**Kick-off: three-axis ball screw gantry stage**

We sell motion parts through dealers to small machine builders and laboratories. They ask for a ready-built XYZ gantry stage for dispensing, inspection, engraving and light drilling. We plan on 300 a year, at a works cost of at most 600 US dollars.

**Work**
- Usable travel: 250 mm across, 300 mm front to rear, 100 mm up and down.
- Payload 10 kg, with its centre of mass up to 30 mm ahead of the tool face. The work adds up to 100 N in any direction.
- 100 mm/s on every axis, repeating within 0.05 mm.
- If power fails, the tool may sink at no more than 5 mm/s.

**Fit**
- Within 600 mm wide, 500 mm deep and 400 mm high with the axes near mid-travel. The customer's motors and the moving leads don't count.
- At most 12 kg, so that one person can lift it onto a machine.
- It stands on the customer's flat table, held by screws from below. Customers drill their own tables, so the screw positions along the stage must be adjustable.
- Tool plates have four M4 screws on a 25 mm square.

**Drive and wiring**
- Customers motorise the front-to-rear axis themselves, with NEMA 23 motors that have 8 mm shafts. We supply the other two axes with motors.
- The customer's cabinet has a 36 V, 350 W supply for motors and 24 V for signals. Drivers and controller stand there too.
- Every slide needs a home signal. All our leads must end at plug connections on the fixed part.

**Surroundings and service**
- Indoors and dry, with light dust. The customer's machine guards the moving parts.
- Dealers must be able to order replacement bearings, guides and couplings in catalogue sizes.

**Design reasoning**

## What the tool does to the guides

The tool hangs ahead of the cross axis, so its weight tries to roll the cross (X) carriage off its rail. From the raceway to the tool face is 122.5 mm.

- Payload: 98 N × 0.1525 m = 15 N m
- Upright (Z) module, 2.7 kg at about 87 mm: 2 N m
- Work pulling down and forward at the tool face, with Z at the top, 71 mm above the X rail: 100 N × 0.142 m = 14 N m

That makes 31 N m in roll; pitch and yaw come on top, see the check.

Z must lift the payload and about 0.5 kg of carriage (103 N), overcome 100 N from the work, and accelerate. At 1 m/s² on about 29 kg, turning parts included, that is about 230 N.

## One module, used four times

Two base modules (Y1, Y2) carry the X module, which carries Z. All share one cross-section, so the cost aim is spread over four like sets of pieces.

| Choice | Taken | Alternative, and why it loses |
|---|---|---|
| Base drive | A screw on each side | One driven side: with the tool at the far end, 100 N acts 327 mm from the screw and puts 33 N m of yaw on the blocks |
| Guide | One MGN12 rail and long block a module | Twin rails: eight rails and blocks instead of four, though one block rated at 38 N m carries the 31 in roll. For X it proves too small, see the check |
| X beam | On its side | Flat: its carriage faces up, and Z needs another angle bracket |
| Motors | In line | Belt-folded: shorter, but in-line motors already fit the room and need no pulleys |
| Z without power | Spring-applied brake on the motor | Motor phases shorted by a cabinet relay alone: saves cost and 33 mm of height, but with the cabinet plug pulled nothing shorts them, and the payload can run down onto someone's hand |

The base modules stand 384 mm apart, which puts the 50 mm feet of the gantry at the ends of the 435 mm X beam. A module is its stroke plus 151 mm long: 451 mm for Y and X, 251 mm for Z.

The X carriage is 48 mm wide on a 40 mm beam, so it meets the left foot 50 mm before its own end plate. That leaves 253.5 mm between stops, enough for 250.

## Screw, motor and thrust

A 16 mm ball screw with 10 mm lead turns at 600 rpm for 100 mm/s. A 5 mm lead would need 1,200 rpm, where a stepper has less torque. A NEMA 23 motor with 1.2 N m holding torque, and about 0.6 N m at 600 rpm, gives:

- running: 2π × 0.6 × 0.9 / 0.01 = 340 N, against 230 N
- stalled: 680 N

X has less to push and takes the same motor. One full step is 0.05 mm, so positions finer than that need drivers that microstep.

Payload and carriage turn the Z screw with 103 N × 0.01 / 2π = 0.16 N m, and 100 N of work pulling down makes that 0.32. The brake on the Z motor's rear shaft holds 1 N m, three times as much. It needs 24 V to release, which a converter packed with the stage makes from the cabinet's 36 V. On X the rear shaft stays bare.

The screw is held at the motor end by two 7900AC angular contact bearings, back to back. A locknut preloads them, because axial play would go straight into repeatability. Each bears about 1.4 kN axially when running and 3.8 kN at rest. The far end floats in a 608 bearing.

## Stacking the carriage around the nut

The screw's height follows from what lies under it: 20 mm of beam, 13 mm of guide block, 2 mm of metal and the nut's 14 mm radius make 49 mm. Two of the block's four screws sit below the nut, so all four go in through deep access holes before the nut does.

The nut's flange is flat on top and level with the carriage's face. Whatever overhangs it needs a 0.5 mm relief, and the gantry brackets and the adapter have one.

## A beam that resists twist

The payload twists the X beam, so the middle hollow has a closed wall. With an estimated torsion constant of 30,600 mm⁴, mid-span twist is 15,000 × 384 / (4 × 26,000 × 30,600) = 0.0018 rad, or about 0.25 mm at the tool face.

The roof over the hollow is 6 mm thick and takes the rail screws directly. Two slots underneath take slot 6 nuts anywhere along the beam, for the customer's table. The same slots hold X to its brackets and Z to its adapter.

## Squareness without adjustment

The rail and the bearing support's tongue are pushed against the same rib, with 0.15 mm left at the other. Dowels place the plates at the beam's ends. A heel on each gantry bracket bears on its carriage's rear face and squares X to Y. The adapter rests on the X carriage by a ledge, and two dowels square Z to it.

## Materials and processes at 300 a year

The beams use 1.54 m of section a stage, or 460 m a year, enough for our own extrusion die. The milled plates, brackets and carriages weigh about 1.9 kg in aluminium. In steel they would add 3.5 kg and break the 12 kg limit. At up to 1,200 of a kind a year they are milled: a casting would need a tool and still have to be bored.

| Piece | Material | Process and what it asks |
|---|---|---|
| Beams | 6063-T6 | Extruded, sawn; ends and rail seat milled, so the seat has 0.4 mm of stock |
| Carriage | 6061-T6 | Milled; nut seat bored last, across the access holes |
| Support bracket | 6061-T6 | Milled; both bearing seats in one set-up |
| End and motor plates | 6061-T6 | Milled; the end plate's bearing seat and dowel holes in one set-up |
| Gantry bracket | 6061-T6 | Sawn from angle, milled; sole and heel in one set-up |
| Adapter plate | 6061-T6 | Milled from flat bar |
| Slot bar, home flag | 11SMnPb30 | Sawn from bright flat, milled, zinc plated |
| Panels | 6061-T6 | Sawn from angle, drilled; the socket panel is also milled |

Bought are rails, blocks, ball screws with machined ends, bearings, 30 mm jaw couplings with 8 mm bores, motors, Z's brake and its converter, switches, connectors and fasteners.

## Leads that travel

Each module has an inductive home switch on a side slot and a steel flag on its carriage. The Z leads span in a loop from the column to the X beam, join the X leads in a 14 mm conduit, and end at a 14-pin connector on Y1. The Z motor's lead has two more wires for the brake. The conduit rolls outboard of Y1, away from screws and work. The Y switches have M8 connectors of their own.

## Building and repairing it

1. Press in the dowels, set the slot nuts, and fit rail, block and carriage.
2. Feed in the screw, fasten its nut, and fit the support and locknut.
3. Fit end plate, coupling, motor plate, motor, switch and flag. Z's motor comes with its brake fitted.
4. Bolt Y1 and Y2 down parallel, and screw on the gantry brackets.
5. Lay X on the feet and screw it on from behind. This covers two screws of the left foot and all four of the right, two of them under the coupling.
6. Add adapter, Z, panels and leads.

The motor plate's own screws lie below the motor, so plate and motor come off together once the coupling is loosened.

## Check against the brief

The model does not yet have the changes called for below: X, for one, still runs on the MGN12 guide.

| Target | Verdict |
|---|---|
| Travel 250 × 300 × 100 mm | Met: 253.5 × 303.5 × 103.5 mm between hard stops |
| 10 kg and 100 N | Missed for some directions of work. In roll alone the X block carries 31 of its 38 N m, but with Z at the top, 100 N aimed partly sideways adds pitch and yaw, and the three together come to about 1.1 times its static ratings. Before release X must get the next guide size, MGN15H, which brings that down to about 0.7. Its block is 3 mm taller and 13 mm longer and its rail 3 mm wider, so the beam's ribs and X's carriage, support and plates must change with it, and may take at most 3.5 mm of X's travel. The Y blocks aren't shown to hold: with X at one end, most of about 32 N m of pitch falls on one block rated at 36. Roll and yaw must be added to that, and Y may need MGN15H too. Life, shock and deflection to be tested |
| 100 mm/s | X and Z met by calculation; Y depends on the customer's motors |
| Repeatability 0.05 mm | To be tested. The ball nut must first be ordered with preload: as specified, a C7 nut's play can use up the 0.05 mm |
| Sinking at most 5 mm/s | Missed for an instant while the cabinet's shorting relay switches over, and if the cabinet plug is pulled live, see the trade-offs. Otherwise to be tested; estimate 3 mm/s, and only with the shorting relay in the cabinet, until the brake closes and Z stands still. While that relay switches over, Z is free and can pass 5 mm/s in 1.4 ms, so the brake must close before the driver lets go. The wiring doesn't do that yet |
| 600 × 500 × 400 mm | Met: 543 × 453 × 365 mm. Z's brake takes 33 mm of the height, and X's bare rear shaft 11 mm of the width |
| 12 kg | Met: about 10.6 kg |
| Table, tool plate, NEMA 23 | Met: slots below; M4 on 25 mm; pilot recess, M4 on 47.14 mm, 8 mm coupling |
| 36 V, 350 W | Met if the customer's two motors are like ours: four at about 50 W each, and Z's brake at about 10 W through its converter, make 210 W; the switches take 24 V |
| Home signals, fixed connectors | Met: four switches, three connectors. The motors and switches take 12 pins of the one for X and Z, and Z's brake takes the other two |
| Dry, light dust | To be tested: only nut, block and bearings are sealed |
| Catalogue spares | Met for bearings, guide blocks and couplings. Missed for the MGN12 rails: at 375 and 175 mm, with 8 mm to the first hole, they must be cut to order. They have to become 370 and 170 mm with 10 mm, and the beams' rail holes must follow |
| 600 dollars | Not costed; the parts still have to be priced. Served by the common module, single rails, one die and no covers, but Z's brake and its converter add to it, and so will the change to X |

Trade-offs, and what they leave open:

- **Z can overload the X guide.** With the payload on, the work may pull down with about 170 N at 38 N m, and at the MGN15H's 73 N m with about 450 N, yet Z stalls at 680 N. It must not stall against the work, so a lower current for Z's driver has to be worked out.
- **Z drops a little if the cabinet plug is pulled live.** Nothing shorts the phases then, and the brake takes up to 0.05 s to close. With 103 N on about 29 kg, turning parts included, Z reaches about 0.18 m/s from rest and drops about 5 mm before it stands. If it is already moving down at 100 mm/s, it reaches about 0.28 m/s and drops about 12 mm. The instructions must say to switch the cabinet off first, which closes the brake. That doesn't settle it: the plug also needs a cover with a switch that closes the brake before the pins can part.
- **The beam twist** of 0.25 mm changes with payload and X position.
- **The hard stops have no buffers.** A blow at full force may bend an end plate, and one on the left foot may shift the X beam on its brackets. Buffers must be added, and with 3.5 mm of travel to spare the modules may have to grow.
- **Only the gantry and the controller** keep the two Y screws in step. If one motor loses steps, the other racks the gantry. We have yet to ask customers for drives that stop both when one lags.
- **At the front of its travel** the tool face stands 80 mm ahead of the base.

design.py (build123d, millimetres) builds the pieces and their assembly, and ends with product, the parts list, where each made piece names the folder of its shop programs. Its other words: bodies: what moves as one, the first standing still; joins: how the copies of a body hold; joints: a tree, each at 0 in the pose drawn; stops: copies that meet at the end of a range; couples: gears, screws, belts and cables; cables: drawn only; order: each copy with the way it comes from, and how far; show: about six seconds of the product at work; stands: false if it is held, hung or bolted down; mounted: what a wall, door or bench holds; carries: the load of its use; yearly: how many are made in a year; spec: the ratings, loads, sizes and flows of such a product; drives: what moves each axis; tools: tool points with their payload; unit: two parts of one bought reducer or screw; tolerances: datums, sizes and fits that matter, by piece. Part 1 of 2:

FILE: design.py
"""Three-axis ball screw gantry stage: four 40 mm slide modules, two under the gantry (Y), one across (X), one upright (Z)."""

from collections import namedtuple
from math import cos, radians, sin

from build123d import *


# A module's own frame: x across, y from the end plate's outer face toward the motor, z up from the beam's underside.
LONG_STROKE, SHORT_STROKE = 300, 100
DEAD_LENGTH = 151                                   # a module's length less its stroke
AXIS_H = 49                                         # screw axis
EDGE, CORNER_R = 0.5, 1                             # chamfers and corners of the milled pieces
PRESS, SLIP = 0.02, 0.01                            # off a bearing's or dowel's seat; off a journal
LEAD_IN = 0.3                                       # chamfer of a channel or of a shallow seat
ROOM = 0.15                                         # a piece is pushed against one flank of its channel; this is left at the other

# Metric screws: pitch, tap drill, clearance hole, counterbore, cap head, key
Metric = namedtuple("Metric", "d pitch core clear cbore head key")
M3 = Metric(3, 0.5, 2.5, 3.4, 6.2, 5.5, 2.5)
M4 = Metric(4, 0.7, 3.3, 4.5, 7.5, 7, 3)
M5 = Metric(5, 0.8, 4.2, 5.5, 9.5, 8.5, 4)
BUTTON_HEADS = {3: (5.7, 1.65, 2), 4: (7.6, 2.2, 2.5)}   # ISO 7380: across, high, key
M4_SINK, M5_SINK = 4.4, 5.2                         # counterbores that take a whole head

# Dowels ISO 2338, pressed into the beams; a plate takes one in a hole and the other in a short slot
DOWEL_D, DOWEL_L, DOWEL_IN = 3, 8, 4.5
DOWEL_SEAT_D, DOWEL_SEAT, DOWEL_SLOT = 3.02, 4, 0.8
DOWEL_DRILL_D, DOWEL_DRILL = 2.8, 4.5

# Beam
BEAM_W, BEAM_H = 40, 20
PORT_PITCH, PORT_H = 25, 9.5
PORT_TAP = (12, 15)                                 # thread and drill depth
DIE_R = 0.4                                         # least radius of the extrusion die
Slot = namedtuple("Slot", "mouth lip width depth bevel")
SIDE_SLOT = Slot(5, 1.2, 8.4, 3.8, 0)               # takes the slot bars
BASE_SLOT = Slot(6.2, 1.8, 11, 5.6, 2.2)            # takes 20-series slot 6 nuts, sliding or drop-in
BASE_SLOT_PITCH = 20
VOID = [(3, 7), (7, 10.5), (7, 14)]                 # half of the middle hollow; the wall round it is closed against twist
RIB_SPAN, RIB_H = 16, 1.5                           # the two ribs that flank the rail
RIB_GAP, SEAT_STOCK = 11.2, 0.4                     # as extruded: between them, and left on the rail's seat
END_DOWELS = [(-14.5, 16.5), (14.5, 16.5)]

# Guide: MGN12 rail and MGN12H block
RAIL_W, RAIL_H, RAIL_PITCH = 12, 8, 25
RAIL_EXTRA = 75                                     # a rail's length less the stroke
RAIL_START, RAIL_END_HOLE = 8.5, 8
RAIL_HOLE_D, RAIL_CBORE_D, RAIL_SINK = 3.5, 6, 4.5
RACE_H, RACE_R, GUIDE_PLAY = 5.5, 1.2, 0.02
BLOCK_W, BLOCK_L, BLOCK_STEEL_L, BLOCK_TOP, BLOCK_BOTTOM = 27, 45.4, 32.4, 13, 3
BLOCK_HOLES, BLOCK_TAP = 20, 3.5
CAP_SCREWS, CAP_SCREW_HEAD = [(-7.5, 9.5), (7.5, 9.5)], 0.7      # the block's length counts their heads
CAP_SCREW, CAP_SCREW_L, CAP_SCREW_TAP = (1.6, 0.35), 9, 3.5

# Ball screw SFU1610, nut to DIN 69051 form B
SCREW_D, LEAD, STARTS = 16, 10, 2
GROOVE_R, BALL_CIRCLE_R = 1.7, 8.2
COLLAR_D, COLLAR_L = 12.5, 1                        # bears on an inner ring only
END_FLOAT = 1                                       # between the collar and the far bearing
SHAFT_D = 8                                         # far journal, coupling stub and motor shaft
NUT_D, NUT_L, NUT_BORE = 28, 47, 16.6
FLANGE_D, FLANGE_T, FLANGE_FLATS, FLANGE_PCD = 48, 10, 40, 38
WIPER_D, WIPER_T = 23, 5
WIPERS = (FLANGE_T - NUT_L + WIPER_T / 2, FLANGE_T - WIPER_T / 2)
SET_SCREW_L, SET_SCREW_TIP = 3, 10.7                # it dips into the wiper
GREASE_D, GREASE_ANGLE = 6, -112.5                  # M6 grease port
RETURN_D, RETURN_T, RETURN_FLOOR = 9, 3, 10         # ball return inserts
RETURNS = [(-7, 0), (-16, 120), (-25, 240)]         # place along the nut, angle

# Bearings: bore, outside, width, inner ring's outside
Bearing = namedtuple("Bearing", "bore d w ring")
B608 = Bearing(8, 22, 7, 12.5)
B7900 = Bearing(10, 22, 6, 13.8)                    # angular contact, two back to back
SEAL_D, SEAL_T = 19.5, 0.7                          # rubber seals
BALL_R, RACE_DEPTH = 1.2, 0.4
SEAL_SINK = 0.3
LOCKNUT_D, LOCKNUT_FACE_D, LOCKNUT_T, LOCKNUT_PITCH = 18, 13.5, 4, 0.75      # DIN 981 KM 0
LOCKNUT_BEVEL, LOCKNUT_SLOT = 1.3, (2, 3)

# End plate and motor plate
PLATE_T = 8
END_PLATE_H, END_HOLE_D = 68.5, 18                  # a tool on the carriage passes over it
MOTOR_PLATE_W, MOTOR_PLATE_R = 56, 3
MOTOR_PLATE_H = AXIS_H + MOTOR_PLATE_W / 2
NEMA_HOLES, NEMA_PILOT_D, NEMA_PILOT_H = 47.14, 38.1, 1.5     # NEMA 23 face
MOTOR_HOLE_D = 32                                   # the coupling reaches into it
RECESS_D, RECESS_DEPTH = 38.15, 2

# Support bracket
SUPPORT_BACK = 64.5                                 # its stop face, from the module's motor end
SUPPORT_H, SUPPORT_L, SUPPORT_T, SUPPORT_FOOT_T, SUPPORT_R = 42, 32, 9, 9, 2
SUPPORT_HOLES = [(x, y) for x in (-12, 12) for y in (15, 26)]
SUPPORT_TAP = (6.6, 7.7)                            # thread and drill depth in the beam
SUPPORT_SEATS = (3.5, 4)                            # the bearings' depths, on the screw's and on the motor's side
SHOULDER_D = 19.5                                   # the web between the outer rings
SUPPORT_SEAT_D = B7900.d - PRESS / 2                # a light fit: the preload holds the rings against the web
GROOVE_W, GROOVE_H = 2.6, 2                         # over the beam's ribs; the tongue between them is as wide as the rail
PAIR_START = SUPPORT_SEATS[0] - B7900.w             # the inner rings' outer faces, from the stop face
PAIR_END = SUPPORT_T - SUPPORT_SEATS[1] + B7900.w

# Carriage
CARRIAGE_W, CARRIAGE_L, CARRIAGE_H = 48, 60, 40
CARRIAGE_TOP = AXIS_H + CARRIAGE_H / 2
BLOCK_AT, TOOL_AT, TOOL_HOLES = 23.5, 31.5, 25      # hole patterns, from the face away from the motor
TOOL_TAP = (7.6, 8.8)                               # thread and drill depth
SCREW_HOLE_D = 20
NUT_BORE_L = 38
NUT_TAP = (9.3, 10.6)
BLOCK_SEAT = BEAM_H + BLOCK_TOP - AXIS_H            # below the axis
BLOCK_FLOOR = 3                                     # under the block screws' heads
POCKET_W, POCKET_L, POCKET_R = BLOCK_W + ROOM, 48, 2.5           # its flank on -x locates the block
FLAG_HOLES = 10
FLAG_TAP = (6.2, 7.5)

# Jaw coupling
HUB_D, HUB_L, JAW_GAP, JAW_L, JAW_BORE = 30, 16, 10, 9.5, 14
JAWS, LEG_W = 3, 2.5
LEG_GRIP = 0.2                                      # a rib on each of the spider's legs preloads the jaws
COUPLING_BACK = 28.5                                # its middle, from the module's motor end
COUPLING_L = 2 * HUB_L + JAW_GAP
SLIT_W, SLIT_AT = 0.8, 11.5
SAW_D, SAW_STOP = 40, 5                             # the lengthwise slit runs out in the saw's arc
CLAMP_AT, CLAMP_OFFSET, CLAMP_SEAT = 5.5, 9.5, 3.5

# NEMA 23 stepper
MOTOR_W, MOTOR_L, MOTOR_CAP, MOTOR_FLANGE_T, MOTOR_SHAFT_L = 56.4, 56, 12, 5, 21
MOTOR_FLAT, MOTOR_CORNER_R, MOTOR_HOLE, MOTOR_BOLT_D = 38, 4, 9.5, 5.2
STACK_L = MOTOR_L - 2 * MOTOR_CAP
STATOR_BORE, YOKE_R, POLE_W, POLES = 35, 24, 5, 8
POLE_TEETH, TOOTH_H, TOOTH_GAP, SHOE_GAP = 5, 0.7, 1.1, 3.5
AIR_GAP, ROTOR_TEETH, MAGNET_T, MAGNET_D = 0.1, 50, 3, 30
COIL_R, COIL_L, COIL_T, FORMER_T = 19.6, 3, 2.5, 1
CAP_ROOM, REAR_BEARING_AT = 4.5, 47
WAVE_T = 0.5
TIE_PITCH, TIE_NOTCH, TIE_SINK = (31, 49), 7, 3.5   # the tie screws' heads lie in notches in two sides of the flange
TIE_L, TIE_TAP = 45, 7
BOARD_AT, BOARD_T, BOARD_W = 45.5, 1, 16            # lead board
HOOD = (10, 20, 12)                                 # the socket that covers it: proud, wide, long
PLUG, PLUG_IN = (13.5, 9.9, 7), 7                   # two rows of three ways; X leaves two of them empty
PLUG_AT = BOARD_AT + BOARD_T / 2
BARB_R, BARB_W, BARB_AT = 0.5, 6, 4                 # the nose of its latch
REAR_SHAFT_L = 11                                   # behind the rear cap; takes the brake on Z, and is bare on X
BRAKE_D, BRAKE_L, BRAKE_SINK, BRAKE_SCREW_L, BRAKE_TAP = 48, 33, 3.5, 35, 6
LINING_D, LINING_T, BRAKE_HUB_D, BRAKE_GAP = 30, 3, 16, 0.3      # drawn released, with a gap on both sides of the lining

# Gantry
BASE_PITCH = 384
FOOT_W, FOOT_L = 50, 58
UPRIGHT_H = 51
ROOT_R = 0.76                                       # between foot and upright
HEEL_H = 3                                          # bears on the carriage's rear face, and squares X to Y
RELIEF_W, RELIEF_IN, RELIEF_H, RELIEF_R = 36, 4, 0.5, 7.5        # clears the nut's flange
UPRIGHT_COLUMNS = 20                                # between its screws along the X beam
UPRIGHT_CLIP_HOLE = (-19, 42)
ADAPTER_W, ADAPTER_H, ADAPTER_T = 60, 80, 10
ADAPTER_ROWS = 64
ADAPTER_DOWELS = [(0, -34), (0, 34)]                # they square Z to X, and carry its weight
ADAPTER_RELIEF_AT = CARRIAGE_L - TOOL_AT - RELIEF_IN             # the adapter overhangs the nut's flange, and is relieved from here on
LEDGE_W, LEDGE_H = 3.5, 2                           # two ledges take the X carriage between them; the upper one rests on it
SLOT_GRIP = 5                                       # plate under the head of an M4 x 10 in a T-nut
T_NUT_W, T_NUT_L, T_NUT_T, T_NUT_BEVEL = 9.5, 14, 3.3, 1.5
T_NUT_NECK_W, T_NUT_NECK = 5.8, 1.2
T_NUT_BALL_R, T_NUT_BALL_AT = 1.5, 6                # its sprung ball keeps it where it is set
X_START, Z_START = -225, 25                         # outer faces of the X and Z end plates
Y_POSE, X_POSE, Z_POSE = 197, 199, 83               # each carriage along its module
X_HEIGHT = CARRIAGE_TOP + PLATE_T + BEAM_W / 2

# Home switches and wiring, all on the far sides
SWITCH_W, SWITCH_L, SWITCH_HOLE = 8, 40, 3.2
SENSE_IN, SENSE_AT = 5, 46                          # the sensing face: from the switch's tip; along the module, less the stroke
BAR_W, BAR_L, BAR_T = 7.938, 30, 2.3                # from 5/16 inch flat
BAR_NECK_W, BAR_NECK, BAR_HOLES = 4.6, 0.9, (-10, 10)
WASHER_BORE, WASHER_D, WASHER_T = 3.1, 6.2, 0.7     # DIN 128 A3
FLAG_W, FLAG_T, FLAG_TOE, FLAG_TOP = 12.7, 3.35, 3, 10       # from 1/2 x 1/4 inch flat
FLAG_GAP, FLAG_SLOT, FLAG_SET = 0.8, 3.2, 2         # the slots let the gap be set by feeler gauge, 1 each way
FLAG_DROP = AXIS_H - (BEAM_H + SWITCH_W) / 2 - FLAG_GAP
PANEL_W, PANEL_LEG, PANEL_T = 38.1, 50.8, 4.76      # 1 1/2 x 2 x 3/16 inch angle
PANEL_LIFT, PANEL_BAR_AT = 1, 32
PANEL_AT, PANEL_H = 265, 27                         # the loom's panel, outboard of Y1 near the middle of the stroke
PANEL_NOTCH, PANEL_LEG_H = 9.5, 13                  # the home flag passes over its leg
SWITCH_PANEL_AT, SWITCH_PANEL_H, SWITCH_SOCKET_AT = 442, 18, 17
LOOM_THREAD, LOOM_HOLE, LOOM_AT = (20, 1), 20.5, 24
LOOM_AF, LOOM_FLANGE_T, LOOM_NUT_T, LOOM_GLAND_D, LOOM_GLAND_L = 23, 4, 3, 21, 26
LOOM_BORE, LOOM_PINS = 16, [(5.5, 10), (2, 4)]       # radius and count of each ring of pins
SOCKET_THREAD, SOCKET_HOLE = (8, 1), 8.2            # M8 connectors to IEC 61076-2-104
SOCKET_L, SOCKET_HEAD, SOCKET_AF, SOCKET_NUT_T = 16, 10, 11, 2.5
CONTACT_D, CONTACT_L, LEAD_PLUG_D, LEAD_PLUG_L = 5.2, 5, 10, 30
Clip = namedtuple("Clip", "bore reach")
PAIR_CLIP, LOOM_CLIP = Clip(7, 10), Clip(13.5, 14)  # their bores are 0.5 under a motor's and a switch's lead together, and under the conduit
CLIP_T, CLIP_W, CLIP_TAB, LINER_T, LINER_W = 0.5, 9, 5.5, 1.3, 12
Z_CLIP_AT, MID_CLIP_AT, X_CLIPS_AT, LOOM_CLIP_AT = 222, 219, (365, 240), 125
MOTOR_CABLE_D, SWITCH_CABLE_D, CONDUIT_D = 5, 2.5, 14


def module_length(stroke):
    return stroke + DEAD_LENGTH


def beam_length(stroke):
    return module_length(stroke) - 2 * PLATE_T


def support_at(stroke):
    return module_length(stroke) - SUPPORT_BACK


def rail_holes(stroke):
    """Along a rail, from its far end."""
    return [RAIL_END_HOLE + k * RAIL_PITCH for k in range((stroke + RAIL_EXTRA) // RAIL_PITCH)]


def grid(dx, dy, x=0, y=0):
    return [(x + i * dx / 2, y + j * dy / 2) for i, j in ((-1, -1), (1, -1), (1, 1), (-1, 1))]


def polar(radius, angle):
    return radius * cos(radians(angle)), radius * sin(radians(angle))


PORTS = [(side * PORT_PITCH / 2, PORT_H) for side in (-1, 1)]
NUT_HOLES = [polar(FLANGE_PCD / 2, side + angle) for side in (0, 180) for angle in (-45, 0, 45)]      # across, up
UPRIGHT_HOLES = grid(UPRIGHT_COLUMNS, BASE_SLOT_PITCH, y=PLATE_T + BEAM_W / 2)
COLUMN_DOWELS = [(x, X_HEIGHT + y - Z_START - PLATE_T) for x, y in ADAPTER_DOWELS]                    # in the Z beam's underside
TIE_TAPS = grid(*TIE_PITCH) + grid(*reversed(TIE_PITCH))        # the rear cap and its socket go on at any quarter turn
BRAKE_HOLES = grid(27, 27)
PANEL_HOLES = [(PANEL_BAR_AT + y, BEAM_H / 2 - PANEL_LIFT) for y in BAR_HOLES]
STANDING = (Align.CENTER, Align.CENTER, Align.MIN)
HANGING = (Align.CENTER, Align.CENTER, Align.MAX)
FROM_EDGE = (Align.CENTER, Align.MIN)


# ---------------------------------------------------------------- features

def tapped_hole(size, thread, drill):
    CounterBoreHole(size.core / 2, size.d / 2, thread, drill)


def sunk_hole(size, sink, depth=None):
    CounterBoreHole(size.clear / 2, size.cbore / 2, sink, depth)


def seat(d, depth, edge=EDGE):
    """A bore with its lead-in."""
    Cylinder(d / 2, depth, align=HANGING, mode=Mode.SUBTRACT)
    Cone(d / 2, d / 2 + edge, edge, align=HANGING, mode=Mode.SUBTRACT)


def dowel_seats(face, places, turn=0):
    """A reamed hole, and a slot that points at it."""
    with Locations(face), Locations(places[0]):
        CounterBoreHole(DOWEL_DRILL_D / 2, DOWEL_SEAT_D / 2, DOWEL_SEAT, DOWEL_DRILL)
    with BuildSketch() as slot, Locations(places[1]):
        SlotCenterToCenter(DOWEL_SLOT, DOWEL_SEAT_D, rotation=turn)
    extrude(face * slot.sketch, -DOWEL_SEAT, mode=Mode.SUBTRACT)


def channel(width, depth, datum):
    """The section of a channel for a piece of this width, from its floor up; the flank on the datum side locates the piece."""
    flank = (width + ROOM) / 2
    half = [(flank, 0), (flank, depth - LEAD_IN), (flank + LEAD_IN, depth)]
    with BuildSketch() as section, Locations((-datum * ROOM / 2, 0)):
        Polygon(*half, *[(-u, v) for u, v in reversed(half)], align=None)
    return section.sketch


def disc(d, z0, z1, mode=Mode.ADD):
    with Locations((0, 0, z0)):
        Cylinder(d / 2, z1 - z0, align=STANDING, mode=mode)


def rims(part):
    """The edges round the lowest and the highest face."""
    levels = part.edges().group_by(Axis.Z)
    return levels[0] + levels[-1]


# ---------------------------------------------------------------- made pieces

def slot_corners(slot):
    """Across the slot and into the beam, from one lip round to the other."""
    half = [(slot.mouth / 2, 0), (slot.mouth / 2, slot.lip), (slot.width / 2, slot.lip), (slot.width / 2, slot.depth - slot.bevel)]
    if slot.bevel:
        half.append((slot.width / 2 - slot.bevel, slot.depth))
    return half + [(-u, v) for u, v in reversed(half)]


def beam_section():
    """As extruded."""
    with BuildSketch() as section:
        RectangleRounded(BEAM_W, BEAM_H, CORNER_R, align=FROM_EDGE)
        rounded = [tuple(v) for v in section.vertices()]
        with Locations((0, BEAM_H)):
            Rectangle(RIB_SPAN, RIB_H, align=FROM_EDGE)
        with Locations((0, BEAM_H + SEAT_STOCK)):
            Rectangle(RIB_GAP, RIB_H, align=FROM_EDGE, mode=Mode.SUBTRACT)
        with GridLocations(BASE_SLOT_PITCH, 0, 2, 1):
            Polygon(*slot_corners(BASE_SLOT), align=None, mode=Mode.SUBTRACT)
        with Locations(*[Location((side * BEAM_W / 2, BEAM_H / 2), side * 90) for side in (-1, 1)]):
            Polygon(*slot_corners(SIDE_SLOT), align=None, mode=Mode.SUBTRACT)
        Polygon(*VOID, *[(-x, y) for x, y in reversed(VOID)], align=None, mode=Mode.SUBTRACT)
        fillet([v for v in section.vertices() if tuple(v) not in rounded], DIE_R)
    return section.sketch


def beam(stroke):
    length = beam_length(stroke)
    with BuildPart() as part:
        extrude(Plane.XZ * beam_section(), length, dir=(0, 1, 0))
        extrude(Plane.XZ * Pos(0, BEAM_H) * channel(RAIL_W, RIB_H, datum=1), length, dir=(0, 1, 0), mode=Mode.SUBTRACT)      # MGN12 rail
        with Locations((0, RAIL_START - PLATE_T, BEAM_H)), Locations(*[(0, y) for y in rail_holes(stroke)]):
            Hole(M3.d / 2, BEAM_H - VOID[-1][1])
        with Locations(Plane.XZ, Location((0, length, 0), (90, 180, 0))):
            with Locations(*PORTS):
                tapped_hole(M5, *PORT_TAP)
            with Locations(*END_DOWELS):
                Hole((DOWEL_D - PRESS) / 2, DOWEL_IN)
        with Locations((0, support_at(stroke) - PLATE_T, BEAM_H)), Locations(*SUPPORT_HOLES):
            tapped_hole(M4, *SUPPORT_TAP)
    return part.part


def make_long_beam():
    return beam(LONG_STROKE)


def make_short_beam():
    with BuildPart() as part:
        add(beam(SHORT_STROKE))
        with Locations(*COLUMN_DOWELS):
            Hole((DOWEL_D - PRESS) / 2, DOWEL_IN)
    return part.part


def make_end_plate():
    """z = 0 bears on the beam."""
    with BuildPart() as part:
        with BuildSketch():
            RectangleRounded(BEAM_W, END_PLATE_H, CORNER_R, align=FROM_EDGE)
        extrude(amount=PLATE_T)
        chamfer(rims(part), EDGE)
        with Locations(Location((0, AXIS_H, 0), (180, 0, 0))):
            seat(B608.d - PRESS, B608.w)            # 608 bearing
            Hole(END_HOLE_D / 2)
        with Locations((0, 0, PLATE_T)), Locations(*PORTS):
            sunk_hole(M5, M5_SINK)
        dowel_seats(Rot(0, 180, 0), END_DOWELS)
    return part.part


def make_motor_plate():
    """z = 0 bears on the beam."""
    with BuildPart() as part:
        with BuildSketch():
            RectangleRounded(MOTOR_PLATE_W, MOTOR_PLATE_H, MOTOR_PLATE_R, align=FROM_EDGE)
        extrude(amount=PLATE_T)
        chamfer(rims(part), EDGE)
        with Locations((0, AXIS_H, PLATE_T)):
            seat(RECESS_D, RECESS_DEPTH)            # NEMA 23 pilot
            Hole(MOTOR_HOLE_D / 2)
            with GridLocations(NEMA_HOLES, NEMA_HOLES, 2, 2):
                Hole(M4.d / 2)
        with Locations((0, 0, PLATE_T)), Locations(*PORTS):
            sunk_hole(M5, M5_SINK)
        dowel_seats(Rot(0, 180, 0), END_DOWELS)
    return part.part


def make_support_bracket():
    """y = 0 is the stop face, z = 0 stands on the beam."""
    with BuildPart() as part:
        with BuildSketch():
            RectangleRounded(BEAM_W, SUPPORT_L, CORNER_R, align=FROM_EDGE)
        extrude(amount=SUPPORT_H)
        with Locations((0, SUPPORT_T, SUPPORT_FOOT_T)):
            Box(BEAM_W, SUPPORT_L, SUPPORT_H, align=(Align.CENTER, Align.MIN, Align.MIN), mode=Mode.SUBTRACT)
        with BuildSketch(Plane.XZ):
            RectangleRounded(BEAM_W, 2 * SUPPORT_H, SUPPORT_R)
        extrude(amount=-SUPPORT_L, mode=Mode.INTERSECT)
        with GridLocations(RAIL_W + GROOVE_W, 0, 2, 1):
            Box(GROOVE_W, SUPPORT_L, GROOVE_H, align=(Align.CENTER, Align.MIN, Align.MIN), mode=Mode.SUBTRACT)
        for y, turn, depth in zip((0, SUPPORT_T), (90, -90), SUPPORT_SEATS):
            with Locations(Location((0, y, AXIS_H - BEAM_H), (turn, 0, 0))):
                seat(SUPPORT_SEAT_D, depth, LEAD_IN)            # 7900 bearings
                Hole(SHOULDER_D / 2, SUPPORT_T)
        with Locations((0, 0, SUPPORT_FOOT_T)), Locations(*SUPPORT_HOLES):
            sunk_hole(M4, M4_SINK, SUPPORT_FOOT_T)
    return part.part


def make_carriage():
    """About the screw axis; y = 0 is the face away from the motor."""
    with BuildPart() as part:
        with BuildSketch():
            RectangleRounded(CARRIAGE_W, CARRIAGE_L, CORNER_R, align=FROM_EDGE)
        extrude(amount=CARRIAGE_H / 2, both=True)
        chamfer(rims(part), EDGE)
        with BuildSketch(Plane.XY.offset(BLOCK_SEAT)), Locations((ROOM / 2, 0)):            # MGN12H block
            RectangleRounded(POCKET_W, 2 * POCKET_L, POCKET_R)
        extrude(amount=-CARRIAGE_H, mode=Mode.SUBTRACT)
        with BuildSketch(Plane.XY.offset(-CARRIAGE_H / 2)), Locations((ROOM / 2, 0)):       # its lead-in
            RectangleRounded(POCKET_W + 2 * LEAD_IN, 2 * (POCKET_L + LEAD_IN), POCKET_R + LEAD_IN)
        extrude(amount=LEAD_IN, taper=45, mode=Mode.SUBTRACT)
        with Locations((0, BLOCK_AT, CARRIAGE_H / 2)), GridLocations(BLOCK_HOLES, BLOCK_HOLES, 2, 2):
            sunk_hole(M3, CARRIAGE_H / 2 - BLOCK_SEAT - BLOCK_FLOOR)
        with Locations((0, TOOL_AT, CARRIAGE_H / 2)), GridLocations(TOOL_HOLES, TOOL_HOLES, 2, 2):
            tapped_hole(M4, *TOOL_TAP)
        with Locations(Location((0, CARRIAGE_L, 0), (-90, 0, 0))):
            seat(NUT_D, NUT_BORE_L)                             # DIN 69051 nut
            Hole(SCREW_HOLE_D / 2)
            with Locations(*NUT_HOLES):
                tapped_hole(M5, *NUT_TAP)
        for side in (-1, 1):
            with Locations(Location((side * CARRIAGE_W / 2, CARRIAGE_L / 2, 0), (0, side * 90, 0))):
                with GridLocations(FLAG_HOLES, 0, 2, 1):
                    tapped_hole(M3, *FLAG_TAP)
    return part.part


def make_gantry_bracket():
    """Foot and upright in one; y = 0 bears on the X beam and on the carriage's rear face, z = 0 lies on the carriage."""
    with BuildPart() as part:
        with BuildSketch(Plane.YZ) as side:
            Rectangle(FOOT_L, PLATE_T, align=(Align.MAX, Align.MIN))
            with Locations((0, -HEEL_H)):
                Rectangle(PLATE_T, HEEL_H + UPRIGHT_H, align=Align.MIN)
            fillet(side.vertices().sort_by_distance((0, PLATE_T, 0))[0], ROOT_R)
            chamfer(side.vertices().group_by(Axis.X)[0] + side.vertices().group_by(Axis.Y)[-1], EDGE)
        extrude(amount=FOOT_W / 2, both=True)
        with BuildSketch(), Locations((0, -FOOT_L)):
            RectangleRounded(FOOT_W, FOOT_L + PLATE_T, CORNER_R, align=FROM_EDGE)
        extrude(amount=UPRIGHT_H, both=True, mode=Mode.INTERSECT)
        with BuildSketch(Plane.XY.offset(RELIEF_H)), Locations((0, -RELIEF_IN)):
            RectangleRounded(RELIEF_W, RELIEF_W, RELIEF_R, align=FROM_EDGE)
        extrude(amount=-HEEL_H - RELIEF_H, mode=Mode.SUBTRACT)
        with Locations((0, TOOL_AT - CARRIAGE_L, PLATE_T)), GridLocations(TOOL_HOLES, TOOL_HOLES, 2, 2):
            sunk_hole(M4, M4_SINK)
        with Locations(*[Location((x, PLATE_T, z), (-90, 0, 0)) for x, z in UPRIGHT_HOLES]):
            sunk_hole(M4, PLATE_T - SLOT_GRIP)
        with Locations(Plane.XZ), Locations(UPRIGHT_CLIP_HOLE):
            Hole(M4.d / 2)
    return part.part


def make_adapter_plate():
    """z = 0 bears on the X carriage, the top face carries the Z beam."""
    with BuildPart() as part:
        with BuildSketch():
            RectangleRounded(ADAPTER_W, ADAPTER_H, CORNER_R)
        extrude(amount=ADAPTER_T)
        chamfer(part.edges().group_by(Axis.Z)[-1], EDGE)
        Box(ADAPTER_W, CARRIAGE_W + 2 * LEDGE_W, LEDGE_H, align=HANGING)
        extrude(Plane.YZ * Rot(0, 0, 180) * channel(CARRIAGE_W, LEDGE_H, datum=-1), ADAPTER_W, both=True, mode=Mode.SUBTRACT)
        with BuildSketch(), Locations((ADAPTER_RELIEF_AT, 0)):
            RectangleRounded(RELIEF_W, RELIEF_W, RELIEF_R, align=(Align.MIN, Align.CENTER))
        extrude(amount=RELIEF_H, mode=Mode.SUBTRACT)
        with Locations((0, 0, ADAPTER_T)), GridLocations(TOOL_HOLES, TOOL_HOLES, 2, 2):
            sunk_hole(M4, M4_SINK)
        with Locations(Rot(180, 0, 0)), GridLocations(BASE_SLOT_PITCH, ADAPTER_ROWS, 2, 2):
            sunk_hole(M4, ADAPTER_T - SLOT_GRIP)
        dowel_seats(Pos(0, 0, ADAPTER_T), ADAPTER_DOWELS, turn=90)
    return part.part


def make_slot_bar():
    """The nut of a switch or of a panel; z = 0 bears on the side slot's lips."""
    with BuildPart() as part:
        Box(BAR_W, BAR_L, BAR_T, align=HANGING)
        Box(BAR_NECK_W, BAR_L, BAR_NECK, align=STANDING)
        with Locations(*[(0, y) for y in BAR_HOLES]):
            Hole(M3.d / 2)
    return part.part


def make_home_flag():
    """x = 0 bears on the carriage's side, z = 0 is level with the screw axis."""
    with BuildPart() as part:
        with BuildSketch(Plane.XZ), Locations((0, -FLAG_DROP)):
            Rectangle(FLAG_T, FLAG_DROP + FLAG_TOP, align=Align.MIN)
            Rectangle(FLAG_TOE, FLAG_TOE, align=(Align.MAX, Align.MIN))
        extrude(amount=FLAG_W / 2, both=True)
        with BuildSketch(Plane.YZ), GridLocations(0, FLAG_HOLES, 1, 2):
            SlotCenterToCenter(FLAG_SET, FLAG_SLOT, rotation=90)
        extrude(amount=FLAG_T, mode=Mode.SUBTRACT)
    return part.part


def panel(height, socket_at, socket_hole):
    """A length of angle, about its outer corner; x = 0 bears on the beam's side."""
    with BuildPart() as part:
        with BuildSketch():
            Rectangle(PANEL_W, PANEL_T, align=Align.MIN)
            Rectangle(PANEL_T, PANEL_LEG, align=Align.MIN)
        extrude(amount=height)
        with Locations(Plane.XZ), Locations((socket_at, height / 2)):
            Hole(socket_hole / 2)
        with Locations(Plane.YZ), Locations(*PANEL_HOLES):
            Hole(M3.clear / 2)
    return part.part


def make_socket_panel():
    with BuildPart() as part:
        add(panel(PANEL_H, LOOM_AT, LOOM_HOLE))     # M20 panel connector
        with Locations((0, 0, PANEL_LEG_H)):
            Box(PANEL_NOTCH, PANEL_LEG, PANEL_H, align=Align.MIN, mode=Mode.SUBTRACT)
    return part.part


def make_switch_panel():
    return panel(SWITCH_PANEL_H, SWITCH_SOCKET_AT, SOCKET_HOLE)     # M8 feed-through socket


# ---------------------------------------------------------------- bought: guide and ball screw

def rail_section(play=0):
    with BuildSketch() as section:
        Rectangle(RAIL_W + 2 * play, RAIL_H + play, align=FROM_EDGE)
        with Locations((0, RACE_H)), GridLocations(RAIL_W + RACE_R / 2, 0, 2, 1):
            Circle(RACE_R - play, mode=Mode.SUBTRACT)
    return Plane.XZ * section.sketch


def rail(stroke):
    with BuildPart() as part:
        extrude(rail_section(), stroke + RAIL_EXTRA, dir=(0, 1, 0))
        with Locations(*[(0, y, RAIL_H) for y in rail_holes(stroke)]):
            CounterBoreHole(RAIL_HOLE_D / 2, RAIL_CBORE_D / 2, RAIL_SINK)
    return part.part


def make_long_rail():
    return rail(LONG_STROKE)


def make_short_rail():
    return rail(SHORT_STROKE)


def make_guide_block():
    """z = 0 is the rail's underside."""
    with BuildPart() as part:
        with Locations((0, 0, BLOCK_TOP)):
            Box(BLOCK_W, BLOCK_STEEL_L, BLOCK_TOP - BLOCK_BOTTOM, align=HANGING)
            with GridLocations(BLOCK_HOLES, BLOCK_HOLES, 2, 2):
                Hole(M3.d / 2, BLOCK_TAP)
        for end in (-1, 1):
            with Locations(Plane.XZ.offset(end * BLOCK_STEEL_L / 2)), Locations(*CAP_SCREWS):
                Hole(CAP_SCREW[0] / 2, CAP_SCREW_TAP)
        extrude(rail_section(GUIDE_PLAY), BLOCK_L, both=True, mode=Mode.SUBTRACT)
    return part.part


def make_block_end_cap():
    """Ball return cap with its wiper."""
    with BuildPart() as part:
        with BuildSketch(Plane.XZ), Locations((0, BLOCK_BOTTOM)):
            RectangleRounded(BLOCK_W - 2 * EDGE, BLOCK_TOP - BLOCK_BOTTOM - EDGE, CORNER_R, align=FROM_EDGE)
        extrude(amount=(BLOCK_L - BLOCK_STEEL_L) / 2 - CAP_SCREW_HEAD)
        extrude(rail_section(0.2), BLOCK_L, both=True, mode=Mode.SUBTRACT)
        with Locations(Plane.XZ), Locations(*CAP_SCREWS):
            Hole(CAP_SCREW[0] / 2 + 0.1)
    return part.part


def make_end_cap_screw():
    with BuildPart() as part:
        disc(3, 0, CAP_SCREW_HEAD)
        fillet(part.edges().group_by(Axis.Z)[-1], EDGE)
        disc(CAP_SCREW[0], -CAP_SCREW_L, 0)
        with Locations((0, 0, CAP_SCREW_HEAD)), PolarLocations(0, 2, angular_range=180):     # cross recess
            Box(1.6, 0.4, 1, mode=Mode.SUBTRACT)
    return part.part


def ball_screw(stroke):
    """Along z."""
    far, shoulder = PLATE_T + END_FLOAT, support_at(stroke) + PAIR_START
    stub = support_at(stroke) + PAIR_END + LOCKNUT_T
    with BuildPart() as groove:
        with BuildLine() as turn:
            Helix(LEAD, LEAD, BALL_CIRCLE_R)
        with BuildSketch(Plane.XZ), Locations((BALL_CIRCLE_R, 0)):
            Circle(GROOVE_R)
        sweep(path=turn.line, is_frenet=True)
    with BuildPart() as part:
        disc(SCREW_D, far + COLLAR_L, shoulder - COLLAR_L)
        with Locations(*[(0, 0, z) for z in range(-LEAD, int(shoulder) + LEAD, LEAD)]), PolarLocations(0, STARTS, start_angle=45):
            add(groove.part, mode=Mode.SUBTRACT)
        disc(COLLAR_D, far, shoulder)
        disc(B7900.bore, shoulder, stub)
        chamfer(part.edges().group_by(Axis.Z)[-1], EDGE)
        disc(SHAFT_D - SLIP, PLATE_T - B608.w, module_length(stroke) - COUPLING_BACK - JAW_GAP / 2 - 1)
        chamfer(rims(part), EDGE)
        with Locations((0, 0, PLATE_T - B608.w)):               # centre hole
            Cone(1.5, 0.3, 2, align=STANDING, mode=Mode.SUBTRACT)
    return part.part


def make_long_ball_screw():
    return ball_screw(LONG_STROKE)


def make_short_ball_screw():
    return ball_screw(SHORT_STROKE)


def make_ball_nut():
    """z = 0 bears on the carriage; the flats face x."""
    with BuildPart() as part:
        with BuildSketch():
            Circle(FLANGE_D / 2)
            Rectangle(FLANGE_FLATS, FLANGE_D, mode=Mode.INTERSECT)
        extrude(amount=FLANGE_T)
        disc(NUT_D - 2 * SLIP, FLANGE_T - NUT_L, 0)
        chamfer(rims(part), EDGE)
        Hole(NUT_BORE / 2)                                      # its grooves and balls are left out
        with Locations((0, 0, FLANGE_T), (0, 0, FLANGE_T - NUT_L)):
            Hole(WIPER_D / 2, WIPER_T)
        with Locations(*[(up, across) for across, up in NUT_HOLES]):
            Hole(M5.clear / 2)
        with Locations(*[Location((0, 0, z), (0, 90, 0)) for z in WIPERS]):
            disc(M3.d, 0, FLANGE_D / 2, Mode.SUBTRACT)
        with Locations(Rot(0, 0, GREASE_ANGLE) * Location((FLANGE_D / 2, 0, FLANGE_T / 2), (0, 90, 0))):
            Hole(GREASE_D / 2, GREASE_D)                        # its channel to the balls is left out
        with Locations(*[Rot(0, 0, angle) * Location((RETURN_FLOOR, 0, z), (0, 90, 0)) for z, angle in RETURNS]):
            disc(RETURN_D, 0, NUT_D / 2, Mode.SUBTRACT)
    return part.part


def make_nut_wiper():
    with BuildPart() as part:
        Cylinder(WIPER_D / 2, WIPER_T)
        Hole(NUT_BORE / 2)
        with Locations(Rot(0, 90, 0)):
            disc(M3.d, SET_SCREW_TIP, WIPER_D, Mode.SUBTRACT)
    return part.part


def make_wiper_set_screw():
    with BuildPart() as part:
        disc(M3.d, 0, SET_SCREW_L)
        with BuildSketch(Plane.XY.offset(SET_SCREW_L)):
            RegularPolygon(0.75, 6, major_radius=False)
        extrude(amount=-SET_SCREW_L / 2, mode=Mode.SUBTRACT)
    return part.part


def make_ball_return():
    with BuildPart() as part:
        disc(RETURN_D, 0, RETURN_T)
    return part.part


# ---------------------------------------------------------------- bought: bearings and coupling

def ring(bore, d, w):
    with BuildPart() as part:
        disc(d, 0, w)
        Hole(bore / 2)
    return part.part


def inner_ring(bearing):
    with BuildPart() as part:
        disc(bearing.ring, 0, bearing.w)
        Hole(bearing.bore / 2)
        with Locations((0, 0, bearing.w / 2)):                  # raceway
            Torus(bearing.ring / 2 + BALL_R - RACE_DEPTH, BALL_R + GUIDE_PLAY, mode=Mode.SUBTRACT)
    return part.part


def outer_ring(bearing):
    """With its seals and its row of balls."""
    with BuildPart() as part:
        disc(bearing.d, 0, bearing.w)
        chamfer(rims(part), 0.3)
        Hole(bearing.ring / 2 + 0.05)
        with Locations((0, 0, bearing.w / 2)):                  # the balls as one ring
            Torus(bearing.ring / 2 + BALL_R - RACE_DEPTH, BALL_R)
    return part.part


def make_far_bearing_inner():
    return inner_ring(B608)


def make_far_bearing_outer():
    with BuildPart() as part:
        add(outer_ring(B608))
        with Locations((0, 0, 0), (0, 0, B608.w)):
            Hole(SEAL_D / 2, SEAL_T)
    return part.part


def make_far_bearing_seal():
    return ring(B608.ring + 0.1, SEAL_D + 0.15, SEAL_T - 0.1)


def make_fixed_bearing_inner():
    return inner_ring(B7900)


def make_fixed_bearing_outer():
    with BuildPart() as part:
        add(outer_ring(B7900))
        with Locations((0, 0, 0), (0, 0, B7900.w)):
            Hole(SEAL_D / 2, SEAL_SINK)
    return part.part


def make_locknut():
    """Its narrow face, z = 0, bears on the inner ring only."""
    with BuildPart() as part:
        Cone(LOCKNUT_FACE_D / 2, LOCKNUT_D / 2, LOCKNUT_BEVEL, align=STANDING)
        disc(LOCKNUT_D, LOCKNUT_BEVEL, LOCKNUT_T)
        Hole(B7900.bore / 2)
        with PolarLocations(LOCKNUT_D / 2, 4):
            Box(2 * LOCKNUT_SLOT[0], LOCKNUT_SLOT[1], LOCKNUT_T, align=STANDING, mode=Mode.SUBTRACT)
    return part.part


def make_coupling_hub():
    """z = 0 is the shaft end; the lengthwise slit lies along +x, and the half on +y springs."""
    with BuildPart() as part:
        disc(HUB_D, 0, HUB_L + JAW_L)
        chamfer(part.edges().group_by(Axis.Z)[0], EDGE)
        disc(JAW_BORE, HUB_L, HUB_L + JAW_L, Mode.SUBTRACT)
        with Locations(Rot(180, 0, 0)):
            seat(SHAFT_D, HUB_L)
        with BuildSketch(Plane.XY.offset(HUB_L)):               # room for the other hub's jaws and the spider's legs
            with PolarLocations(0, JAWS):
                Polygon((0, 0), polar(HUB_D, -90 / JAWS), polar(HUB_D, 90 / JAWS), align=None)
            with PolarLocations(HUB_D / 2, 2 * JAWS, start_angle=90 / JAWS):
                Rectangle(HUB_D, LEG_W)
        extrude(amount=JAW_L, mode=Mode.SUBTRACT)
        with Locations((0, -SLIT_W / 2, SLIT_AT)):
            Box(2 * HUB_D, HUB_D, SLIT_W, align=(Align.CENTER, Align.MIN, Align.CENTER), mode=Mode.SUBTRACT)
        with BuildSketch(Plane.XZ), Locations((SAW_STOP + HUB_D / 2, SLIT_AT + SLIT_W / 2 - SAW_D / 2)):
            SlotCenterToCenter(HUB_D, SAW_D)
        extrude(amount=SLIT_W / 2, both=True, mode=Mode.SUBTRACT)
        with Locations(Location((CLAMP_OFFSET, 0, CLAMP_AT), (90, 0, 0))):
            disc(M4.d, -HUB_D, 0, Mode.SUBTRACT)
            disc(M4.clear, 0, CLAMP_SEAT, Mode.SUBTRACT)
            disc(M4.cbore, CLAMP_SEAT, HUB_D, Mode.SUBTRACT)
    return part.part


def make_spider():
    with BuildPart() as part:
        with BuildSketch():
            Circle(JAW_BORE / 2 - 0.2)
            with PolarLocations(0, JAWS, start_angle=90 / JAWS):
                Rectangle(HUB_D - 0.4, LEG_W)
            with PolarLocations((HUB_D + JAW_BORE) / 4, 2 * JAWS, start_angle=90 / JAWS):
                Circle((LEG_W + LEG_GRIP) / 2)
            Circle(3, mode=Mode.SUBTRACT)
        extrude(amount=JAW_GAP / 2, both=True)
    return part.part


# ---------------------------------------------------------------- bought: stepper motor (z = 0 is its mounting face, the socket faces -x)

def motor_outline():
    with BuildSketch() as outline:
        Rectangle(MOTOR_W, MOTOR_FLAT)
        Rectangle(MOTOR_FLAT, MOTOR_W)
        corners = outline.vertices().sort_by_distance((0, 0, 0))
        fillet(corners[:4], MOTOR_CORNER_R)
        fillet(outline.vertices().sort_by_distance((0, 0, 0))[-8:], CORNER_R)
    return outline.sketch


def make_motor_front_cap():
    with BuildPart() as part:
        with BuildSketch():
            RectangleRounded(MOTOR_W, MOTOR_W, MOTOR_CORNER_R)
        extrude(amount=MOTOR_FLANGE_T)
        extrude(motor_outline(), MOTOR_CAP)
        disc(NEMA_PILOT_D, -NEMA_PILOT_H, 0)
        disc(2 * YOKE_R, MOTOR_CAP - CAP_ROOM, MOTOR_CAP, Mode.SUBTRACT)
        disc(B608.d, MOTOR_CAP - CAP_ROOM - B608.w, MOTOR_CAP, Mode.SUBTRACT)
        Hole(B608.ring / 2 + 1)
        with GridLocations(NEMA_HOLES, NEMA_HOLES, 2, 2):
            Hole(MOTOR_BOLT_D / 2)
        with GridLocations(*TIE_PITCH, 2, 2):
            Hole(M3.clear / 2)
        with BuildSketch(), GridLocations(TIE_PITCH[0], MOTOR_W, 2, 2):
            SlotCenterToCenter(MOTOR_W - TIE_PITCH[1], TIE_NOTCH, rotation=90)
        extrude(amount=TIE_SINK, mode=Mode.SUBTRACT)
    return part.part


def make_motor_stator():
    gaps, pitch = POLE_TEETH - 1, 360 / ROTOR_TEETH
    with BuildPart() as part:
        with BuildSketch(Plane.XY.offset(MOTOR_CAP)):
            add(motor_outline())
            Circle(YOKE_R, mode=Mode.SUBTRACT)
            Circle(COIL_R - EDGE)                               # pole shoes
            with PolarLocations(STATOR_BORE / 2, POLES, start_angle=180 / POLES):
                Rectangle(2 * COIL_L, SHOE_GAP, mode=Mode.SUBTRACT)
            with PolarLocations(0, POLES), PolarLocations(STATOR_BORE / 2, gaps, (1 - gaps) * pitch / 2, gaps * pitch):
                Rectangle(2 * TOOTH_H, TOOTH_GAP, mode=Mode.SUBTRACT)
            with PolarLocations(COIL_R - 1, POLES):
                Rectangle(YOKE_R - COIL_R + 2, POLE_W, align=(Align.MIN, Align.CENTER))
            Circle(STATOR_BORE / 2, mode=Mode.SUBTRACT)
            with GridLocations(*TIE_PITCH, 2, 2):
                Circle(M3.clear / 2, mode=Mode.SUBTRACT)
        extrude(amount=STACK_L)
    return part.part


def make_motor_coil_former():
    with BuildPart() as part:
        with BuildSketch():
            Circle(YOKE_R - 0.1)
            Circle(YOKE_R - 0.7, mode=Mode.SUBTRACT)
            with PolarLocations(COIL_R - 1, POLES):
                Rectangle(YOKE_R - COIL_R + 0.6, POLE_W, align=(Align.MIN, Align.CENTER))
        extrude(amount=FORMER_T)
    return part.part


def make_motor_coil():
    """Wound round the pole on +x."""
    with BuildPart() as part:
        with BuildSketch(Plane.YZ.offset(COIL_R)), Locations((0, MOTOR_L / 2)):
            RectangleRounded(POLE_W + 2 * COIL_T, STACK_L + 2 * (FORMER_T + COIL_T), COIL_T)
            Rectangle(POLE_W, STACK_L + 2 * FORMER_T, mode=Mode.SUBTRACT)
        extrude(amount=COIL_L)
    return part.part


def make_motor_rear_cap():
    joint = MOTOR_L - MOTOR_CAP
    with BuildPart() as part:
        extrude(Plane.XY.offset(joint) * motor_outline(), MOTOR_CAP)
        chamfer(part.edges().group_by(Axis.Z)[-1], EDGE)
        disc(2 * YOKE_R, joint, joint + CAP_ROOM, Mode.SUBTRACT)
        disc(B608.d, joint, REAR_BEARING_AT + B608.w + WAVE_T, Mode.SUBTRACT)
        Hole(MOTOR_HOLE / 2)
        with Locations((-MOTOR_W / 2, 0, joint)):               # way out for the lead board
            Box(BOARD_W, BOARD_W, BOARD_AT + BOARD_T - joint, align=STANDING, mode=Mode.SUBTRACT)
        with Locations((0, 0, joint)), Locations(*TIE_TAPS):
            Hole(M3.d / 2, TIE_TAP)
        with Locations((0, 0, MOTOR_L)), Locations(*BRAKE_HOLES):
            Hole(M3.d / 2, BRAKE_TAP)
    return part.part


def make_motor_rotor():
    """Shaft, bearing spacers and two toothed cores, half a tooth apart."""
    core = (STACK_L - MAGNET_T) / 2
    radius = STATOR_BORE / 2 - AIR_GAP
    with BuildPart() as part:
        disc(SHAFT_D, -MOTOR_SHAFT_L, MOTOR_L + REAR_SHAFT_L)
        chamfer(rims(part), EDGE)
        for z0, z1 in ((MOTOR_CAP - CAP_ROOM, MOTOR_CAP), (MOTOR_CAP + STACK_L, REAR_BEARING_AT)):
            disc(COLLAR_D, z0, z1)
        for k in range(2):
            with BuildSketch(Plane.XY.offset(MOTOR_CAP + k * (core + MAGNET_T))):
                Circle(radius)
                with PolarLocations(radius, ROTOR_TEETH, start_angle=k * 180 / ROTOR_TEETH):
                    Rectangle(2 * TOOTH_H, TOOTH_GAP, mode=Mode.SUBTRACT)
            extrude(amount=core)
    return part.part


def make_motor_magnet():
    return ring(SHAFT_D, MAGNET_D, MAGNET_T)


def make_motor_wave_washer():
    return ring(B608.d - 5, B608.d - 0.4, WAVE_T)   # without its waves


def make_motor_lead_board():
    with BuildPart() as part:
        with Locations((-YOKE_R, 0, BOARD_AT)):
            Box(MOTOR_W / 2 - YOKE_R, BOARD_W, BOARD_T, align=(Align.MAX, Align.CENTER, Align.MIN))
    return part.part


def make_motor_plug():
    with BuildPart() as part:
        with Locations((PLUG_IN - HOOD[0] - MOTOR_W / 2, 0, PLUG_AT)):
            Box(*PLUG, align=(Align.MAX, Align.CENTER, Align.CENTER))
            with Locations((0, 0, -PLUG[2] / 2)):               # the latch, which is also its key
                Box(PLUG[0], BARB_W, 2 * BARB_R, align=(Align.MAX, Align.CENTER, Align.CENTER))
                with Locations((-BARB_AT, 0, -BARB_R)):
                    Cylinder(BARB_R, BARB_W, rotation=(90, 0, 0))
    return part.part


def make_motor_socket():
    with BuildPart() as part:
        with Locations((-MOTOR_W / 2, 0, PLUG_AT)):
            Box(*HOOD, align=(Align.MAX, Align.CENTER, Align.CENTER))
        fillet(part.edges().filter_by(Axis.X), CORNER_R)
        add(make_motor_plug(), mode=Mode.SUBTRACT)
    return part.part


def make_brake_body():
    """Bears on the rear cap; coil, springs and armature are drawn as one, and its wires to the lead board are left out."""
    with BuildPart() as part:
        disc(BRAKE_D, MOTOR_L, MOTOR_L + BRAKE_L)
        chamfer(part.edges().group_by(Axis.Z)[-1], EDGE)
        disc(LINING_D + 1, MOTOR_L, MOTOR_L + LINING_T + 2 * BRAKE_GAP, Mode.SUBTRACT)
        disc(BRAKE_HUB_D + 2, MOTOR_L, MOTOR_L + REAR_SHAFT_L + 1, Mode.SUBTRACT)
        with Locations((0, 0, MOTOR_L + BRAKE_L)), Locations(*BRAKE_HOLES):
            sunk_hole(M3, BRAKE_SINK)
    return part.part


def make_brake_disc():
    """Hub and lining, pressed on the motor's rear shaft."""
    with BuildPart() as part:
        disc(BRAKE_HUB_D, MOTOR_L + BRAKE_GAP, MOTOR_L + REAR_SHAFT_L)
        disc(LINING_D, MOTOR_L + BRAKE_GAP, MOTOR_L + BRAKE_GAP + LINING_T)
        disc(SHAFT_D - PRESS, MOTOR_L, MOTOR_L + REAR_SHAFT_L, Mode.SUBTRACT)
    return part.part


# ---------------------------------------------------------------- bought: switches, sockets and fasteners

def make_home_switch():
    """It senses on top, next to its tip at +y; its lead leaves at the other end."""
    with BuildPart() as part:
        Box(SWITCH_W, SWITCH_L, SWITCH_W)
        chamfer(part.edges().filter_by(Axis.X), EDGE)
        with Locations(Plane.YZ), Locations(*[(y, 0) for y in BAR_HOLES]):
            Hole(SWITCH_HOLE / 2)
    return part.part


def make_spring_washer():
    return ring(WASHER_BORE, WASHER_D, WASHER_T)    # pressed flat, without its split


def make_signal_socket():
    """z = 0 bears on the panel; the stage's lead goes into the head, the cabinet's onto the pins."""
    with BuildPart() as part:
        with BuildSketch():
            RegularPolygon(SOCKET_AF / 2, 6, major_radius=False)
        extrude(amount=SOCKET_HEAD)
        disc(SOCKET_THREAD[0], -SOCKET_L, 0)
        disc(SOCKET_THREAD[0], SOCKET_HEAD - CONTACT_L - EDGE, SOCKET_HEAD, Mode.SUBTRACT)
        disc(CONTACT_D - 0.2, 0, SOCKET_HEAD - EDGE)
        disc(CONTACT_D, -SOCKET_L, CONTACT_L - SOCKET_L, Mode.SUBTRACT)
        with PolarLocations(CONTACT_D / 3, 3, angular_range=270):      # their pattern is the key
            disc(1, 1 - SOCKET_L, 0)
    return part.part


def make_loom_socket():
    """z = 0 bears on the panel; the conduit is held in the gland, the cabinet's plug goes onto the pins."""
    floor = -SOCKET_L / 2
    with BuildPart() as part:
        with BuildSketch():
            RegularPolygon(LOOM_AF / 2, 6, major_radius=False)
        extrude(amount=LOOM_FLANGE_T)
        disc(LOOM_THREAD[0], -SOCKET_L, 0)
        disc(LOOM_GLAND_D, LOOM_FLANGE_T, LOOM_GLAND_L)
        fillet(part.edges().group_by(Axis.Z)[-1], 2 * CORNER_R)
        disc(LOOM_BORE, -SOCKET_L, floor, Mode.SUBTRACT)
        with Locations((LOOM_BORE / 2, 0)):                     # key
            disc(2, -SOCKET_L, floor)
        for radius, count in LOOM_PINS:
            with PolarLocations(radius, count):
                disc(1.5, 1 - SOCKET_L, floor)
    return part.part


def panel_nut(thread, across, thickness):
    with BuildPart() as part:
        with BuildSketch():
            RegularPolygon(across / 2, 6, major_radius=False)
        extrude(amount=thickness)
        Hole(thread[0] / 2)
    return part.part


def make_socket_nut():
    return panel_nut(SOCKET_THREAD, SOCKET_AF, SOCKET_NUT_T)


def make_loom_nut():
    return panel_nut(LOOM_THREAD, LOOM_AF, LOOM_NUT_T)


def make_signal_plug():
    """Coupling screw, moulded body and bend relief; z = 0 is the socket's mouth."""
    collar, body = LEAD_PLUG_L / 4, 0.7 * LEAD_PLUG_L
    with BuildPart() as part:
        disc(SOCKET_THREAD[0], -CONTACT_L, 0)
        disc(CONTACT_D, -CONTACT_L, 0, Mode.SUBTRACT)           # its pins are left out
        disc(LEAD_PLUG_D, 0, collar)
        disc(LEAD_PLUG_D - 1, collar, body)
        with Locations((0, 0, body)):
            Cone(LEAD_PLUG_D / 2 - 1, SWITCH_CABLE_D / 2 + 1, LEAD_PLUG_L - body, align=STANDING)
    return part.part


def clip_height(clip):
    return clip.bore / 2 + LINER_T + CLIP_T

def clip_band(clip):
    """The band of a P-clip, about its screw; the cables run along y."""
    with BuildPart() as part:
        with BuildSketch(Plane.XZ):
            with Locations((-CLIP_TAB, 0)):
                Rectangle(CLIP_TAB + clip.reach, 2 * CLIP_T, align=Align.MIN)
            with Locations((clip.reach, clip_height(clip))):
                Circle(clip_height(clip))
                Circle(clip_height(clip) - CLIP_T, mode=Mode.SUBTRACT)
        extrude(amount=CLIP_W / 2, both=True)
        Hole(M4.clear / 2)
    return part.part


def clip_liner(clip):
    with BuildPart() as part:
        with BuildSketch(Plane.XZ), Locations((clip.reach, clip_height(clip))):
            Circle(clip.bore / 2 + LINER_T)
            Circle(clip.bore / 2, mode=Mode.SUBTRACT)
        extrude(amount=LINER_W / 2, both=True)
    return part.part


def make_t_nut():
    """z = 0 bears on the slot's lips; the ball is drawn pushed in by the slot's floor."""
    with BuildPart() as part:
        with Locations((0, T_NUT_BALL_AT / 3)):
            Box(T_NUT_W, T_NUT_L, T_NUT_T, align=STANDING)
            chamfer(part.edges().filter_by(Axis.Y).group_by(Axis.Z)[-1], T_NUT_BEVEL)
            Box(T_NUT_NECK_W, T_NUT_L, T_NUT_NECK, align=HANGING)
        with Locations((0, T_NUT_BALL_AT, BASE_SLOT.depth - BASE_SLOT.lip - T_NUT_BALL_R)):
            Sphere(T_NUT_BALL_R)
        Hole(M4.d / 2)
    return part.part


def make_dowel():
    with BuildPart() as part:
        disc(DOWEL_D, 0, DOWEL_L)
        chamfer(part.edges().filter_by(GeomType.CIRCLE), LEAD_IN)
    return part.part


def socket_screw(size, length, button=False):
    head, high, key = BUTTON_HEADS[size.d] if button else (size.head, size.d, size.key)
    tip = 0.12 * size.d
    with BuildPart() as part:
        with BuildSketch(Plane.XZ):
            with BuildLine():
                rim, crown = ((head / 2, 0.15 * high), (0.7 * key, high)) if button else ((head / 2, 0.9 * high), (0.45 * head, high))
                Polyline(crown, (0, high), (0, -length), (size.d / 2 - tip, -length), (size.d / 2, tip - length), (size.d / 2, 0), (head / 2, 0), rim)
                RadiusArc(crown, rim, 0.6 * head) if button else Line(crown, rim)
            make_face()
        revolve(axis=Axis.Z)
        with BuildSketch(Plane.XY.offset(high)):
            RegularPolygon(key / 2, 6, major_radius=False)
        extrude(amount=-0.55 * high, mode=Mode.SUBTRACT)
    return part.part


# ---------------------------------------------------------------- where everything sits

ALONG = Location(Plane((0, 0, 0), x_dir=(0, 0, 1), z_dir=(0, 1, 0)))    # a piece's z along the module, its x up
BEHIND = ALONG * Rot(0, 0, 180)                                         # on the gantry's back: z to the rear, x down
OVER = Rot(180, 0, 0)
